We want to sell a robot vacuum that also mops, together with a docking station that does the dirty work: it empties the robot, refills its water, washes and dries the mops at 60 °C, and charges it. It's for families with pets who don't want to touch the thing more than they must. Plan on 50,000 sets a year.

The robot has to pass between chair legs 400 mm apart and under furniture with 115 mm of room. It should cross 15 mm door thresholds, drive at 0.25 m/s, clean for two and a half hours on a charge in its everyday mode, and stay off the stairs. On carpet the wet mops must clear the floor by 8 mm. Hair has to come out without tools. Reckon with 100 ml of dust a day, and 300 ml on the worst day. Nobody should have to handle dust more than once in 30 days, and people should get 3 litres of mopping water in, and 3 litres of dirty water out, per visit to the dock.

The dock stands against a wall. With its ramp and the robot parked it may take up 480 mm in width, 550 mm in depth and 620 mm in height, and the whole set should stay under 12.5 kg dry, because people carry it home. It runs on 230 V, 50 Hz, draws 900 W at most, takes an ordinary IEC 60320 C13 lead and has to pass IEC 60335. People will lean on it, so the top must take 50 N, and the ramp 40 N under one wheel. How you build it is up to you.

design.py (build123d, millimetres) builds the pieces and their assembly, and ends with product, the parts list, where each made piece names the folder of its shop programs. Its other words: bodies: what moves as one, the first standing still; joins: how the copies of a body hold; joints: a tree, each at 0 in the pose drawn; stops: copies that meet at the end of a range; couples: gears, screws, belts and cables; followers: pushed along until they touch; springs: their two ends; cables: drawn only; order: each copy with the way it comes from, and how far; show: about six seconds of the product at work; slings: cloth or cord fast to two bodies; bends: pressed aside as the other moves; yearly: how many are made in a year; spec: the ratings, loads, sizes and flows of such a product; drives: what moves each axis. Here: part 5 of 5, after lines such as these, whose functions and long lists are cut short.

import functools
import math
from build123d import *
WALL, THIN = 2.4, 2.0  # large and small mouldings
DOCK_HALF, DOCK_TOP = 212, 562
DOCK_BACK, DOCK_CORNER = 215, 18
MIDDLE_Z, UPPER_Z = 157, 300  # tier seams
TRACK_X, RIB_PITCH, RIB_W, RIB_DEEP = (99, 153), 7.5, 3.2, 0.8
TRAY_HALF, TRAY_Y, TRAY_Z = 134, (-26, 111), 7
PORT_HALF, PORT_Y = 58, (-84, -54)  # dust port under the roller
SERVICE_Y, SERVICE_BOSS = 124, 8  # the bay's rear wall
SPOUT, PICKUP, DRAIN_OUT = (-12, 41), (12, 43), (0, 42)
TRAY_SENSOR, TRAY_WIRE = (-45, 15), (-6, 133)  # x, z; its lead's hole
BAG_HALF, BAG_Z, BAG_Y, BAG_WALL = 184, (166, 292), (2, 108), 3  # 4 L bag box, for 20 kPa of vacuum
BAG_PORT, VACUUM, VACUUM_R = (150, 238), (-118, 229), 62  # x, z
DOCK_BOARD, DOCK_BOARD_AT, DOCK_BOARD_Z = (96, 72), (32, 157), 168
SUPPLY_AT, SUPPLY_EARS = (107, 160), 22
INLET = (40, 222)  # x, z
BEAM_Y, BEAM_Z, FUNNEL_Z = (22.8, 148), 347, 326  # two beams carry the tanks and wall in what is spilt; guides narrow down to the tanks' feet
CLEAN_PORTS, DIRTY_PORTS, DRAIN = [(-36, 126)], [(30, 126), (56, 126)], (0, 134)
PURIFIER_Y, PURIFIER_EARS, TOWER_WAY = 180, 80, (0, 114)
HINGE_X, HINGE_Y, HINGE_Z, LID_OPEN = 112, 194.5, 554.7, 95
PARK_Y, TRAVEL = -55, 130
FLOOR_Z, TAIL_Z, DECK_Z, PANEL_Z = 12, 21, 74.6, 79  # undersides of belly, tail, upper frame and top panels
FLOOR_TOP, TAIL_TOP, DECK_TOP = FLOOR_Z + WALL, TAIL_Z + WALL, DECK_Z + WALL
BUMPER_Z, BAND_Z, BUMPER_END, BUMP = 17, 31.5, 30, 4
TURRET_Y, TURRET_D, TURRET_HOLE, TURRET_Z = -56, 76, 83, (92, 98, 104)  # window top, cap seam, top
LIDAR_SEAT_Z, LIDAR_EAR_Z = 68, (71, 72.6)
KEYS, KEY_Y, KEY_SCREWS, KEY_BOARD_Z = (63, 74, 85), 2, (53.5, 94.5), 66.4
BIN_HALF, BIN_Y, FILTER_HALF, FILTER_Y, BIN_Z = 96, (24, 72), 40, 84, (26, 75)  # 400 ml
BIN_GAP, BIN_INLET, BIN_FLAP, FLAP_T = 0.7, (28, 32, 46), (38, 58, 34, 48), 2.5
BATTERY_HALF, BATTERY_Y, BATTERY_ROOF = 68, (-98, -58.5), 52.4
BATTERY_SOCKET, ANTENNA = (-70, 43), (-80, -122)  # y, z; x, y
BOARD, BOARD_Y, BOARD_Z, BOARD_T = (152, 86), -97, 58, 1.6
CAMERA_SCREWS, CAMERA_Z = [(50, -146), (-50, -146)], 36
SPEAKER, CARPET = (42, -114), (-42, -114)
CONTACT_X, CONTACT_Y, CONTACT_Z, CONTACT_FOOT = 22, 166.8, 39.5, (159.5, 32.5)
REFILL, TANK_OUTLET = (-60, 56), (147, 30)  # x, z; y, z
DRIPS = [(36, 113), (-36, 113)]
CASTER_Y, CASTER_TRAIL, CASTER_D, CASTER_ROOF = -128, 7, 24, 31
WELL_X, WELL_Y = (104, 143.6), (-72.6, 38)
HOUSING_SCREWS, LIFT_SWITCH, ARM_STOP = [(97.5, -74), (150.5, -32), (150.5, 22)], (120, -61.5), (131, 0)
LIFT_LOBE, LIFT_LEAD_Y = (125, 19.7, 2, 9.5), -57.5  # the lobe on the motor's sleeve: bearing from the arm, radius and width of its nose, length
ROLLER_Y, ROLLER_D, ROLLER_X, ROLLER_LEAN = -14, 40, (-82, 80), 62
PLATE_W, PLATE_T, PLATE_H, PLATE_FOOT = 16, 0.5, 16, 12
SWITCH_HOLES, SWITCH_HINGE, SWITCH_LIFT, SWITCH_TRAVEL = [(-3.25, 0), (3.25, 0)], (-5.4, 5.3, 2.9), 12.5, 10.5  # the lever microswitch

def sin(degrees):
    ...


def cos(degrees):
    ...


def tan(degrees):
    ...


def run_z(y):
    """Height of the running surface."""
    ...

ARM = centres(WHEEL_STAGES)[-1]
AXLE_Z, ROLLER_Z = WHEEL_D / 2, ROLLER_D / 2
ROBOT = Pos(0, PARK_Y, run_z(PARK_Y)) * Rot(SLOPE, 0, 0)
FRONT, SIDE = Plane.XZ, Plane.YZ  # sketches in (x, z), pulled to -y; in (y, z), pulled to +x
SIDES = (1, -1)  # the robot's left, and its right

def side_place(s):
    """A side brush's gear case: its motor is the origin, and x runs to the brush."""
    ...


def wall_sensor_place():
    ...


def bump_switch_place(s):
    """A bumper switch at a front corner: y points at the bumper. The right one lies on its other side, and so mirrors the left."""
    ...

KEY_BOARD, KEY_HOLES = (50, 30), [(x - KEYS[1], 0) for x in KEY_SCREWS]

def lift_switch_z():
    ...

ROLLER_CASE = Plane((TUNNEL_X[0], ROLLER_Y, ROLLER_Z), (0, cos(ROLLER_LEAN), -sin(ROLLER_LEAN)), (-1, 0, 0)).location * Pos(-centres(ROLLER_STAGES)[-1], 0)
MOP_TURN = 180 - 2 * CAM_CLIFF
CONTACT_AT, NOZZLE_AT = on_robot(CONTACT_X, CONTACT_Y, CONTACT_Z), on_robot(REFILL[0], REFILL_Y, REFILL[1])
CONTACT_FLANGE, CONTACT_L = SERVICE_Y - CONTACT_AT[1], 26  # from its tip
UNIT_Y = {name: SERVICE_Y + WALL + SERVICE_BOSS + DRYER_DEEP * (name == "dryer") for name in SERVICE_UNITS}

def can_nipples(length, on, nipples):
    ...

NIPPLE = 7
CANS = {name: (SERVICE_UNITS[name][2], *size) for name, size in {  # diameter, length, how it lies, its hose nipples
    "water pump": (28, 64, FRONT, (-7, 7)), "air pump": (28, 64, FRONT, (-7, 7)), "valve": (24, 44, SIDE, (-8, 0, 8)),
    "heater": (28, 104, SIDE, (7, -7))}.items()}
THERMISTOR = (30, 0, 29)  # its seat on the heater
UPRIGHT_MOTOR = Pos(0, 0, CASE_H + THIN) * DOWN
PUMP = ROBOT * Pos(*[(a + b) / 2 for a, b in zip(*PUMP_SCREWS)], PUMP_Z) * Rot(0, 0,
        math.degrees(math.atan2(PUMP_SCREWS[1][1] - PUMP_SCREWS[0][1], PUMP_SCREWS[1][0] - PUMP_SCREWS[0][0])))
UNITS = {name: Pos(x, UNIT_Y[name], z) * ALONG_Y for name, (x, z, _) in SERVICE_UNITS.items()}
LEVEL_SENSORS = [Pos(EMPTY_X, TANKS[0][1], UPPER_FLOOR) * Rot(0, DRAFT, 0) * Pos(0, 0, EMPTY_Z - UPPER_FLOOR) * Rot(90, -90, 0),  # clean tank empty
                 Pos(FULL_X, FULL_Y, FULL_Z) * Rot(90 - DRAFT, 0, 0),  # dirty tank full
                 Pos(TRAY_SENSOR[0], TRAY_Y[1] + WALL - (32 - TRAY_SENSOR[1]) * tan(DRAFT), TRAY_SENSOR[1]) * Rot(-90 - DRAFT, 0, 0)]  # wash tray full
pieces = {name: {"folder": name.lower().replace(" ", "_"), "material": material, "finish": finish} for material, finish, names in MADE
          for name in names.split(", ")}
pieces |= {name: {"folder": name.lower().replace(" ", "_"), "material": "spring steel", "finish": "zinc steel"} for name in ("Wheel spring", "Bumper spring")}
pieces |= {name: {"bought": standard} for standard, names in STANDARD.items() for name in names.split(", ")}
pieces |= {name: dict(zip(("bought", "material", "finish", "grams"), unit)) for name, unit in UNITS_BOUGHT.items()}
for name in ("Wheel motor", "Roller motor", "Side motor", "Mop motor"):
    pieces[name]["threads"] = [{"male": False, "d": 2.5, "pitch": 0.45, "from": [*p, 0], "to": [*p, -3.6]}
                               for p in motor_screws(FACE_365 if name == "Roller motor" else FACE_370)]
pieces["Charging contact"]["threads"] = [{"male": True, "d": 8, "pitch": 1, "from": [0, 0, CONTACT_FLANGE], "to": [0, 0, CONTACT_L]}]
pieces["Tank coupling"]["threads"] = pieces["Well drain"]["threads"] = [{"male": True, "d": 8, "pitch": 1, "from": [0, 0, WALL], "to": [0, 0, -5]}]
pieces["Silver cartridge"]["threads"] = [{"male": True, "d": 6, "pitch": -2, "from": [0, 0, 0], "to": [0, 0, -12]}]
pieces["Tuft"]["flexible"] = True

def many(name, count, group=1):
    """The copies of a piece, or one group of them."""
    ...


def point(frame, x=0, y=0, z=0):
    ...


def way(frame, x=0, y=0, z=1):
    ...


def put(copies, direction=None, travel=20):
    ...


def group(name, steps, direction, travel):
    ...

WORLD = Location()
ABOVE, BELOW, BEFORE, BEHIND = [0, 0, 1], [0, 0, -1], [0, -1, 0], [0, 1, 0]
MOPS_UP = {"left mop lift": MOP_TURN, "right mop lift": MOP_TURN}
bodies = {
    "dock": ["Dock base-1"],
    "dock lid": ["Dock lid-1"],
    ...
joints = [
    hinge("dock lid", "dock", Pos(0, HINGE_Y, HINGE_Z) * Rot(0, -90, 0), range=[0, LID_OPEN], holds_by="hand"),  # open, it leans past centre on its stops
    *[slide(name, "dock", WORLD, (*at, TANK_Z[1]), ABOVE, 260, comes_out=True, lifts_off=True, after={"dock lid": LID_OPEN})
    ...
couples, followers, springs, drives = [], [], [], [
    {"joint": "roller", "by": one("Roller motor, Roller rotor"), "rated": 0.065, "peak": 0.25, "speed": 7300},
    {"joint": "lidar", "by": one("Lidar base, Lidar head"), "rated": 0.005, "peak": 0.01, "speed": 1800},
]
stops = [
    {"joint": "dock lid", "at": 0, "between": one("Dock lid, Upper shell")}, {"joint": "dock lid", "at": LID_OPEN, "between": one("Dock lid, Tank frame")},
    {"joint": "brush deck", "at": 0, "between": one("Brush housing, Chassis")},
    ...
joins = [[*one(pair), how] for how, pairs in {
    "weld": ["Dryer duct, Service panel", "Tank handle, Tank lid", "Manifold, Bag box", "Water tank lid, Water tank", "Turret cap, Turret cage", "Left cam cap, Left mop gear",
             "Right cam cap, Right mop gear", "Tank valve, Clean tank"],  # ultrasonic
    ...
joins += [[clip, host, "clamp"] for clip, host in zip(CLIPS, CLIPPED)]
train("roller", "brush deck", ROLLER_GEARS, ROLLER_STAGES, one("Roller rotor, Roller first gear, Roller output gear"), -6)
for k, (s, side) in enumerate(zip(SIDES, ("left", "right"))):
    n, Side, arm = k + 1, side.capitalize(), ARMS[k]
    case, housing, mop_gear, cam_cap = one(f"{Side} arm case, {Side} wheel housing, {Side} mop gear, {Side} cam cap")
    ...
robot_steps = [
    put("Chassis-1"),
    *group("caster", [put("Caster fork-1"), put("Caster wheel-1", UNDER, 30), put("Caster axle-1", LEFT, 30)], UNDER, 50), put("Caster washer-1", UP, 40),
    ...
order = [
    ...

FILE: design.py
    put("Motor filter-1", BEFORE, 120), put("Dust bag-1", BEFORE, 120), *group("bag door", [put("Bag door-1"), put("Door gasket-1", BEHIND)], BEFORE, 20),
    *group("front cover", [put("Front cover-1"), put([*many("Cover magnet", 4), "Cover grip-1"], BEHIND)], BEFORE, 50),
    put("Ramp-1", ABOVE),
    {"group": "robot", "steps": robot_steps}, {"put": ["@robot"], "path": [way(ROBOT, 0, -8, 0), way(ROBOT, z=3), way(ROBOT, 0, -260, 0)]},
]


# ================================================================ cables and hoses
PLUG_HIGH = {"GH": 2.1, "ZH": 2.1, "PH": 2.8, "VH": 4.8}  # of a side-entry plug's leads over its board
MAIN_PLUGS = {  # JST series, ways, edge of the main board, place along that edge
    "left brush": ("PH", 2, "left", -131), "left rear cliff": ("GH", 3, "left", -109), "left side cliff": ("GH", 3, "left", -101), "left wheel": ("PH", 6, "left", -87.5),
    "battery": ("VH", 3, "left", -68),
    "right brush": ("PH", 2, "right", -131), "wall sensor": ("GH", 3, "right", -117), "right rear cliff": ("GH", 3, "right", -109), "right side cliff": ("GH", 3, "right", -101),
    "right wheel": ("PH", 6, "right", -87.5),
    "camera": ("GH", 6, "front", 0), "lidar": ("GH", 4, "front", -25), "left bumper": ("GH", 2, "front", 13), "right bumper": ("GH", 2, "front", -13), "speaker": ("GH", 2, "front", 50),
    "carpet sensor": ("GH", 3, "front", -50),
    "left front cliff": ("GH", 3, "front", 60), "right front cliff": ("GH", 3, "front", -60),
    "left lift": ("GH", 2, "rear", 59.2), "keys": ("GH", 6, "rear", 49.4), "left mop": ("PH", 2, "rear", 38.5), "pump": ("ZH", 2, "rear", 29.5),
    "blower": ("PH", 6, "rear", 16.5), "dock sensor": ("GH", 4, "rear", 2.8),
    "charge": ("PH", 3, "rear", -8), "right mop": ("PH", 2, "rear", -20), "right lift": ("GH", 2, "rear", -30), "roller": ("PH", 2, "rear", -40),
}
DOCK_PLUGS = {"bay": (-24, 32), "sense": (-10, 25.6), "tower": (-25, -31), "24 V": (-42, 0),
              "mains": (37, 21), "supply": (37, 7), "vacuum": (37, -7), "heater": (37, -21)}  # upright, on the dock board
cables = []


def plug(name, along=0.0):
    series, _, edge, at = MAIN_PLUGS[name]
    x, y, at = BOARD[0] / 2, BOARD[1] / 2, at + along
    return (*{"left": (x, at), "right": (-x, at), "front": (at, BOARD_Y - y), "rear": (at, BOARD_Y + y)}[edge], BOARD_Z + BOARD_T + PLUG_HIGH[series])


def dock_plug(name, along=0.0):
    x, y = DOCK_PLUGS[name]
    return DOCK_BOARD_AT[0] + x + along, DOCK_BOARD_AT[1] + y, DOCK_BOARD_Z + BOARD_T + 8


def lead(d, finish, *corners, frame=ROBOT, body="robot", end=None, pair=False):
    """A cable through its corners, each rounded to 3.25 diameters or more.
    end: the moving body that it is plugged into; pair: a wire and its black return, side by side and d wide together."""
    points = [Vector(*c) for c in corners]
    legs = [(b - a).normalized() for a, b in zip(points, points[1:])]
    stations = [(points[0], legs[0])]
    for corner, come, go in zip(points[1:], legs, legs[1:]):
        half, r = come.get_angle(go) / 2, 3.25 * d
        stations += [(corner - come * r * tan(half), come),
                     *[(corner + (go - come).normalized() * r * (1 / cos(half) - 1), (come + go).normalized())] * (half > 25),
                     (corner + go * r * tan(half), go)]
    stations = stations[:-2 if end else None] + [(points[-1], legs[-1])]
    across = [Vector(1, 0, 0) if abs(legs[0].Z) > 0.9 else legs[0].cross(Vector(0, 0, 1)).normalized()]
    for (_, come), (_, go) in zip(stations, stations[1:]):
        across.append(across[-1] - (come + go) * (across[-1].dot(go) / (1 + come.dot(go))))
    for shift, colour in ((d / 4, finish), (-d / 4, "black")) if pair else ((0, finish),):
        through = [[body, point(frame, *(at + side * shift)), way(frame, *heading)] for (at, heading), side in zip(stations, across)]
        through[-1][0] = end or body
        cables.append({"d": d / 2 if pair else d, "finish": colour + " plastic", "through": through})


twin = functools.partial(lead, pair=True)
dock_lead = functools.partial(lead, frame=WORLD, body="dock")


def out(name, reach, along=0.0):
    """A main board plug, and the first corner, so far straight out of it."""
    x, y, z = plug(name, along)
    a, b = {"left": (1, 0), "right": (-1, 0), "front": (0, -1), "rear": (0, 1)}[MAIN_PLUGS[name][2]]
    return (x, y, z), (x + a * reach, y + b * reach, z)


def up(name, z, along=0.0):
    return dock_plug(name, along), (*dock_plug(name, along)[:2], z)


def into(end, back):
    """The last corner, and the end that it leads to."""
    return tuple(Vector(*end) + Vector(*back)), tuple(end)


def nipple(unit, k, reach):
    """The first corner behind a dock unit's hose nipple, and its tip."""
    pitch, d, length, on, nipples = CANS[unit]
    return into(point(UNITS[unit], *can_nipples(length, on, nipples)[k], d + 1 + NIPPLE), (0, reach, 0))


def terminal(unit, reach, back=5):
    _, d, length, on, _ = CANS[unit]
    x, y = (length / 2 - back, 0) if on == SIDE else (0, back - length / 2)
    return into(point(UNITS[unit], x, y, d + 1), (0, reach, 0))


# Robot rails: battery 14.4 V, 71 Wh (three hours at 24 W), 10 A fuse, 9 A at most, through a MOSFET that the power switch on the key board opens;
#   5 V 3 A from a step-down converter; 3.3 V 0.8 A from a regulator; charge 20 V 1.2 A from the rear plates through a buck charger (four hours).
#   The controller reads the plates' voltage, the charge current and the pack's thermistor (the battery's third wire), and stops the charger at 0.25 A, and outside 0 to 45 C.
#   The charge plug is the only three-way PH, its third way empty, so that it fits no motor's socket.
#   Wheels and mops: a DRV8871 bridge each, limited to 0.78 A, which sets their peak torque and spares the gears. Wheels: two three-core leads, for the motor and the encoder's 3.3 V and two channels. Mops: twin leads.
#   Roller (1 A, 3.3 A stalled), side brushes (0.15 A, 0.5 A stalled): low-side MOSFETs with flywheel diodes, twin leads. Each has a shunt, by which the controller stops a jam
#   within a second, and a resettable fuse. Dosing pump (5 V, 0.2 A): low-side MOSFET; its plug is the only ZH, so that no switch's lead fits there. Blower: 3.8 A on doubled pins, with PWM and tacho.
#   Lidar (5 V, UART), camera and line lasers (5 V, flex), antenna (coax): to the radio module.
#   Cliff, wall and carpet sensors (3.3 V), bumper and lift switches, keys: inputs of the controller. Dock sensor: infrared both ways, to the dock's beacon.
#   There are no brakes: the bridges short the motors. Any key or lift switch makes the controller cut all drives; the power switch cuts them without it.
#   A lift switch opens when its wheel hangs 22 down, more than on any threshold; it is wired normally closed, so a broken lead stops the robot too.
#   The leads to the top (lidar, keys, antenna, bumper switches) lie in service loops: they are plugged in with the top held 70 above the chassis.
# Dock rails: 230 V through the inlet's 6.3 A fuse, with a varistor; 16 A relays in the live core switch the vacuum motor (3.5 A, with a snubber) and the heater (2.6 A), never together;
#   24 V 4.5 A from the supply, 3.3 A with every load on; 5 V and 3.3 V from regulators. Supply, heater and vacuum motor have an earth wire each.
#   Pumps, both valve coils, dryer, purifier: low-side MOSFETs, twin leads. Charging contacts: 20 V 1.2 A from a step-down converter, with a shunt in the return.
#   The charge current tells the controller that the robot is home, and the beacon's receiver what it asks for: emptying, washing, refilling or drying.
#   The beacon's lead has four cores: 5 V, ground, the emitter's switched return and the receiver's output.
#   Heater thermistor and three level sensors: to the controller, which lets no water run while the clean tank is empty, or the dirty tank or the wash tray full.
GAP_X = (BIN_HALF + BIN_GAP + THIN + WELL_X[0] - THIN) / 2  # the way to the rear, between bin well and wheel housing
for s, side, case in zip(SIDES, ("left", "right"), map(side_place, SIDES)):
    flip = lambda *corners: [(s * x, y, z) for x, y, z in corners]
    twin(2.2, "red", *out(f"{side} wheel", 12), *flip((95.2, -77, 60), (95.2, -ARM - 11 * sin(30), AXLE_Z + 11 * cos(30))), end=f"{side} arm")
    twin(1.4, "red", *out(f"{side} brush", 7), point(case * UPRIGHT_MOTOR, 0, s * 9, -20.5))
    lead(1.4, "white", *out(f"{side} side cliff", 16),
         *flip((118, -77, 68.4), (143.9, -76.3, 68.4), (147.5, -69.1, 68.4), (152, -54, 68.4), (150, -40, 66), (155, -10, 40), (155, -10, FLOOR_TOP + 9)))
    lead(1.2, "white", *out(f"{side} rear cliff", 20),  # outside the wheel housing
         *flip((118, -77, 70.4), (143.9, -76.3, 70.4), (147.5, -69.1, 70.4), (152, -54, 70.4), (155, -36, 70.4), (155.5, 60, 70.4), (140, 74, 70.4),
               (140, 74, TAIL_TOP + 9)))
    lead(1.4, "white", *out(f"{side} front cliff", 7), *flip((60, -147, 46), (57, -151, 29.5), (46, -152, 29.5), (33, -148, 29.5), (33, -148, FLOOR_TOP + 9)))
    twin(1.0, "blue", *out(f"{side} bumper", 8), *flip((20, -149, 66), (34, -149, 66), (38, -130, 66), (96, -124, 66)),
         *into(point(bump_switch_place(s), 0, -5, SWITCH_HINGE[2]), (0, 0, -7)))
    name, (x, y), top = (("speaker", SPEAKER, 4), ("carpet sensor", CARPET, 10))[s < 0]
    lead(1.2, "white", *out(name, 6), *flip((50, -146, 49), (50, -130, 49)), *into((x, y, FLOOR_TOP + top), (0, 0, 16)))
    twin(1.0, "blue", *out(f"{side} lift", 5), *flip(*([(62, -49, 73.8)] if s > 0 else [(37, -49, 64.8), (51, -52, 64.8)]), (70, LIFT_LEAD_Y, 73.8),
                                                     (LIFT_SWITCH[0], LIFT_LEAD_Y, 73.8), (LIFT_SWITCH[0], LIFT_LEAD_Y, lift_switch_z() + 5)))
    twin(1.8, "red", *out(f"{side} mop", 16), *flip((56 if s > 0 else 40, 2, 62.6), (GAP_X, 8, 62.6), (GAP_X, 60, 62.6), (104.5, 76, 69.6),
                                                    (104.5, 87.7, 69.6)))
lead(1.2, "white", *out("wall sensor", 22), (-118, -77, 66.2), (-143.9, -76.3, 66.2), (-147.5, -69.1, 66.2), *into(point(wall_sensor_place(), -3.4, 0, 14), (0, 0, 7.2)))
for d, finish, along in ((1.7, "red", -3.96), (1.0, "white", 0), (1.7, "black", 3.96)):
    lead(d, finish, *out("battery", 11, along), (87, plug("battery", along)[1], 46.5), (BATTERY_HALF + 7, plug("battery", along)[1], 46.5))
lead(1.1, "black", (-31, BOARD_Y - 7, BOARD_Z + BOARD_T + 3.4), (-31, BOARD_Y - 7, 68), (-52, -112, 70), (-54, -80, 70), (-70, -80, 70), (-70, -108, 66.6),
     *into((ANTENNA[0] + 14, ANTENNA[1], DECK_Z - 0.6), (0, 0, -8)))
lead(0.4, "orange", *out("camera", 7), (0, -147, CAMERA_Z + 22))
twin(1.4, "white", *out("lidar", 5), (-25, -145, 71), (-25, -132, 71), (26, -132, 71), (26, -120, 71), (0, -120, 70), (0, -106, 63.4),
     *into((0, TURRET_Y - 28, LIDAR_SEAT_Z + 0.2), (0, 0, -4.8)))
lead(1.4, "white", *out("keys", 8), (94, -46, 67), (94, -36, 67), (62, -36, 67), (62, -24, 69),
     *into((KEYS[1], KEY_Y - KEY_BOARD[1] / 2, KEY_BOARD_Z + BOARD_T + PLUG_HIGH["GH"]), (0, -9, 0)))
twin(2.4, "red", *out("roller", 10), (-35, -34, 59), *into(point(ROLLER_CASE, 0, -9, -34.6), (12, 0, 0)), end="brush deck")
twin(1.4, "blue", *out("pump", 16), (52, 4, 60.2), (GAP_X, 8, 60.2), (GAP_X, 76, 60.2), (87, 86, 60.2), (87, 112, 64), (72, 126, 64))
lead(2.6, "black", *out("blower", 18), (48, 6, 57.4), (GAP_X, 8, 57.4), (GAP_X, 76, 57.4), (83, 85, 57.4), (83, 113, 57.4), (46, 114, 56), (36, 139, 52),
     (14.7, 139, 52))
lead(1.2, "white", *out("dock sensor", 18), (44, 8, 54.8), (GAP_X, 8, 54.8), (GAP_X, 76, 54.8), (81, 85, 54), (81, 110, 52), (42, 111, 50), (32, 152, 44),
     (0, 152, CONTACT_Z), (0, 164, CONTACT_Z))
for s, z, finish, ending in ((1, 52.8, "red", [(39, 108, 45), (28.5, 128, 40), (28.5, 158, 40)]),
                             (-1, 50.8, "black", [(44, 107, 40), (29, 103, 30), (29, 140, 27), (-14, 142, 27), (-22, 143, 36), (-28.5, 148, 40),
                                                  (-28.5, 158, 40)])):
    lead(1.5, finish, *out("charge", 18 - s, 1 + s), (41, 11 - s, z), (GAP_X, 11, z), (GAP_X, 76, z), (79, 85, z - 1), (79, 109, z - 4), *ending,
         (s * 28.5, 158, CONTACT_FOOT[1] + PLATE_T))
DOSING = ROBOT.inverse() * PUMP
lead(4, "clear", (-29, *TANK_OUTLET), (22, *TANK_OUTLET), (38, 152, 42), point(DOSING, -12.2, 4.4, 10))
lead(4, "clear", point(DOSING, -3, -12.6, 15), *into((*DRIPS[0], TAIL_TOP + 7), (0, 0, 16)))
lead(4, "clear", point(DOSING, -12, -5, 30), (30, 135, 68), (-32, 135, 68), (-32, 113, 56), *into((*DRIPS[1], TAIL_TOP + 7), (0, 0, 12)))

SUPPLY_TOP, INLET_Y, LANE_X = DOCK_BOARD_Z + 99, 182.8, 87.6  # the lane between the board's cover and the supply
for s, finish, way_in in ((-1, "brown", [(54, 160, 219), (33, 160, 219)]), (1, "blue", [(64, 168, 222), (47, 168, 219)])):
    dock_lead(2.4, finish, *up("mains", 202, 4 * s), *way_in, (INLET[0] + 7 * s, INLET_Y, INLET[1] - 3))
for k, ending in enumerate([[(46, 176, 196), (50, 202, 192), (50, 202, 142), *into(point(UNITS["heater"], 10, 0, 29), (0, 26, 0))],
                            [(LANE_X, 170, 213), (LANE_X, 170, 284), *into((SUPPLY_AT[0], 195, SUPPLY_TOP), (0, 0, 17))],
                            [(0, 177, 202), (-46, 177, 192), *into((VACUUM[0] + 39.4, 177, VACUUM[1] - 7), (16, 0, 0))]]):  # earth
    dock_lead(2.4, "yellow", *into((INLET[0], INLET_Y, INLET[1] - 9.4 + 2.4 * k), (0, -12, 0))[::-1], *ending)
dock_lead(3.6, "black", *up("supply", 194), (LANE_X, 162, 216), (LANE_X, 162, 284), *into((SUPPLY_AT[0], 176, SUPPLY_TOP), (0, 0, 17)))
dock_lead(3, "red", *up("24 V", 208), (LANE_X, 154, 208), (LANE_X, 154, 282), *into((SUPPLY_AT[0], 128, SUPPLY_TOP), (0, 0, 15)))
dock_lead(4, "black", *up("vacuum", 200), (6, 182, 200), (-46, 182, 188), *into((VACUUM[0] + 40, 182, VACUUM[1]), (18, 0, 0)))  # with a drip loop
dock_lead(4.4, "black", *up("heater", 193), (54, 160, 193), (68, 202, 193), (68, 202, 146), *terminal("heater", 22))


def to_bay(d, finish, name, along, *ending, pair=False):
    """A lead from one of the two rear plugs, down through the wires' way."""
    x, (y, z) = dock_plug(name, along)[0], {"bay": (201, 185), "sense": (205, 189)}[name]
    dock_lead(d, finish, *up(name, z, along), (x, y, z), (x, y, 154), *ending, pair=pair)


for k, ending in enumerate([[(-12, 208, 151), (-135, 208, 151), *terminal("water pump", 24)], [(-8, 205, 149), (-80, 203, 152), *terminal("valve", 17, 13)],
                            [(-4, 208, 147), (-70, 207, 149), (-90, 180, 151), *terminal("valve", 17)], [(0, 208, 144), (-66, 208, 144), (-70, 176, 114), *terminal("air pump", 9)],
                            [(16, 206, 140), (36, 204, 92), *into((70, UNIT_Y["dryer"] + 26, 88), (0, 14, 0))]]):
    to_bay(1.8, "white", "bay", 4 * k - 8, *ending, pair=True)
to_bay(1.8, "white", "sense", -8, (20, 209, 140), (34, 209.5, 84), (30, 150, 84), *into((0, SERVICE_Y + 9, CONTACT_AT[2]), (0, 7, 0)))
to_bay(1.6, "white", "sense", -2, (24, 209.5, 140), (20, 209.5, 40), (TRAY_WIRE[0], 176, 36.2), (*TRAY_WIRE, 34.8), (*TRAY_WIRE, TRAY_SENSOR[1]),
       *into(point(LEVEL_SENSORS[2], 15, 0, 2.3), (14, 0, 0)))
to_bay(1.8, "white", "sense", 3, (40, 196, 149), (54, 190, 148), *into(point(UNITS["heater"], *THERMISTOR[:2], THERMISTOR[2] + 6), (0, 8, 0)), pair=True)

for s, finish in ((1, "red"), (-1, "black")):
    to_bay(1.6, finish, "sense", 9 + s, (32 + s, 209, 140), (42 + s, 209, 74 + 2 * s), *into((s * CONTACT_X, CONTACT_AT[1] + CONTACT_L, CONTACT_AT[2]), (0, 38, 0)))
for along, x, ending in ((-5, -3, into(point(LEVEL_SENSORS[0], 0, 5, 2.3), (0, 0, 32))), (0, 3, [(3, 145, 484), *into(point(LEVEL_SENSORS[1], 0, -5, 2.3), (0, 0, -14))]),
                         (5, 0, [(0, PURIFIER_Y - 16, BEAM_Z + 9)])):  # the clean tank's sensor, the dirty tank's, the purifier
    y = TOWER_WAY[1] + 2 - abs(x)
    dock_lead(1.6, "white", *up("tower", 186, along), (dock_plug("tower", along)[0], y - 1, 186), (x, y, 280), (x, y, BEAM_Z + 9), *ending)
BARB_Z = UPPER_Z - 14
dock_lead(7, "clear", *into((*CLEAN_PORTS[0], BARB_Z), (0, 0, -30))[::-1], (-47, 141, 200), (-47, 141, 112), (-70, 176, 100), (-121, 179, 104),
          (-158, 201, 105), *nipple("water pump", 0, 19))
dock_lead(7, "clear", *nipple("water pump", 1, 31)[::-1], *nipple("heater", 0, 31))
dock_lead(7, "clear", *nipple("heater", 1, 24)[::-1], *nipple("valve", 0, 28))
dock_lead(7, "clear", *nipple("valve", 1, 31)[::-1], *into((SPOUT[0], SERVICE_Y + WALL + 10, SPOUT[1]), (0, 54, 0)))
dock_lead(7, "clear", *nipple("valve", 2, 27)[::-1], *into((NOZZLE_AT[0], NOZZLE_AT[1] + 42, NOZZLE_AT[2]), (0, 42, 0)))
dock_lead(7, "grey", (PICKUP[0], TRAY_Y[1] - 14, TRAY_Z + THIN + 11), (PICKUP[0], TRAY_Y[1] - 14, PICKUP[1]), (PICKUP[0], 172, PICKUP[1]), (8, 170, 90),
          (-26, 152, 130), (-26, 150, 254), *into((*DIRTY_PORTS[0], BARB_Z), (0, 0, -27)))
dock_lead(7, "grey", *into((*DIRTY_PORTS[1], BARB_Z), (0, 0, -26))[::-1], (24, 163, 255), (-39, 163, 250), (-39, 163, 76), (-42, 196, 58), *nipple("air pump", 1, 25))
dock_lead(7, "clear", *into((*DRAIN, BARB_Z), (0, 0, -14))[::-1], (-36, 139, 240), (-36, 140, 120), (-4, 176, 86),
          *into((DRAIN_OUT[0], TRAY_Y[1] - 6, DRAIN_OUT[1]), (0, 71, 0)))  # from the tanks' well into the wash tray

ROLL, CASTER_ROLL = math.degrees(TRAVEL / AXLE_Z), math.degrees(TRAVEL / (CASTER_D / 2))  # of the wheels, over the ramp
product = {
    "name": "Robot vacuum and mop with service dock",
    "yearly": 50000,
    "pieces": pieces, "bodies": bodies, "joins": joins, "joints": joints, "stops": stops, "couples": couples, "followers": followers, "springs": springs,
    "drives": drives, "cables": cables, "order": order,
    "slings": [["Bellows-1", "brush deck", "robot"]],
    "bends": [[copy, host] for copy in many("Tuft", 6) for host in ("Ramp-1", "Dock base-1")],
    "show": [
        {"move": {"left mop": 360, "right mop": -360, "lidar": 360}, "seconds": 0.7, "steady": True},
        {"move": {**MOPS_UP, "left mop": 360 - MOP_TURN, "right mop": MOP_TURN - 360, "lidar": 540}, "seconds": 0.4},
        {"move": {"robot": TRAVEL, "left wheel": ROLL, "right wheel": -ROLL, "caster wheel": CASTER_ROLL, "roller": -1080, "left brush": -720,
                  "right brush": 720, "lidar": 1260}, "seconds": 1.6, "steady": True},
        {"move": {"bumper.slide": BUMP, "lidar": 1350}, "seconds": 0.2},
        {"move": {"bumper.slide": 0, "lidar": 1440}, "seconds": 0.2},
        {"move": {"robot": 0, "left wheel": 0, "right wheel": 0, "caster": 180, "caster wheel": 2 * CASTER_ROLL, "lidar": 2160}, "seconds": 1.5,
         "steady": True},
        {"move": {**dict.fromkeys(MOPS_UP, 0), "left mop": 360, "right mop": -360}, "seconds": 0.4},
        {"move": {"dock lid": LID_OPEN}, "seconds": 0.7},
        {"move": {"clean tank": 150}, "seconds": 0.6},
    ],
    "spec": {
        "grams": 11100,
        "size": [427, 492, DOCK_TOP], "volts": 230, "watts": 900, "hot": {"Water heater-1": 75, "Dryer-1": 60},  # the wash water carries the heater's 600 W away, at 60 C
        "flows": [{"of": "air", "in": point(ROBOT, 0, ROLLER_Y + 21, 34), "out": point(ROBOT, 0, 60, 50), "bore": 10},  # from the roller into the bin
                  {"of": "air", "in": [0, sum(PORT_Y) / 2, 10], "out": [BAG_PORT[0], BAG_Y[1] - 16, BAG_PORT[1]], "bore": 10}],  # from the port into the bag
        "loads": [{"on": "Dock lid-1", "newtons": 50, "way": BELOW, "at": [0, DOCK_BACK / 2, DOCK_TOP]},
                  {"on": "Ramp-1", "newtons": 40, "way": BELOW, "at": [sum(TRACK_X) / 2, -190, run_z(-190)]}],
    },
}
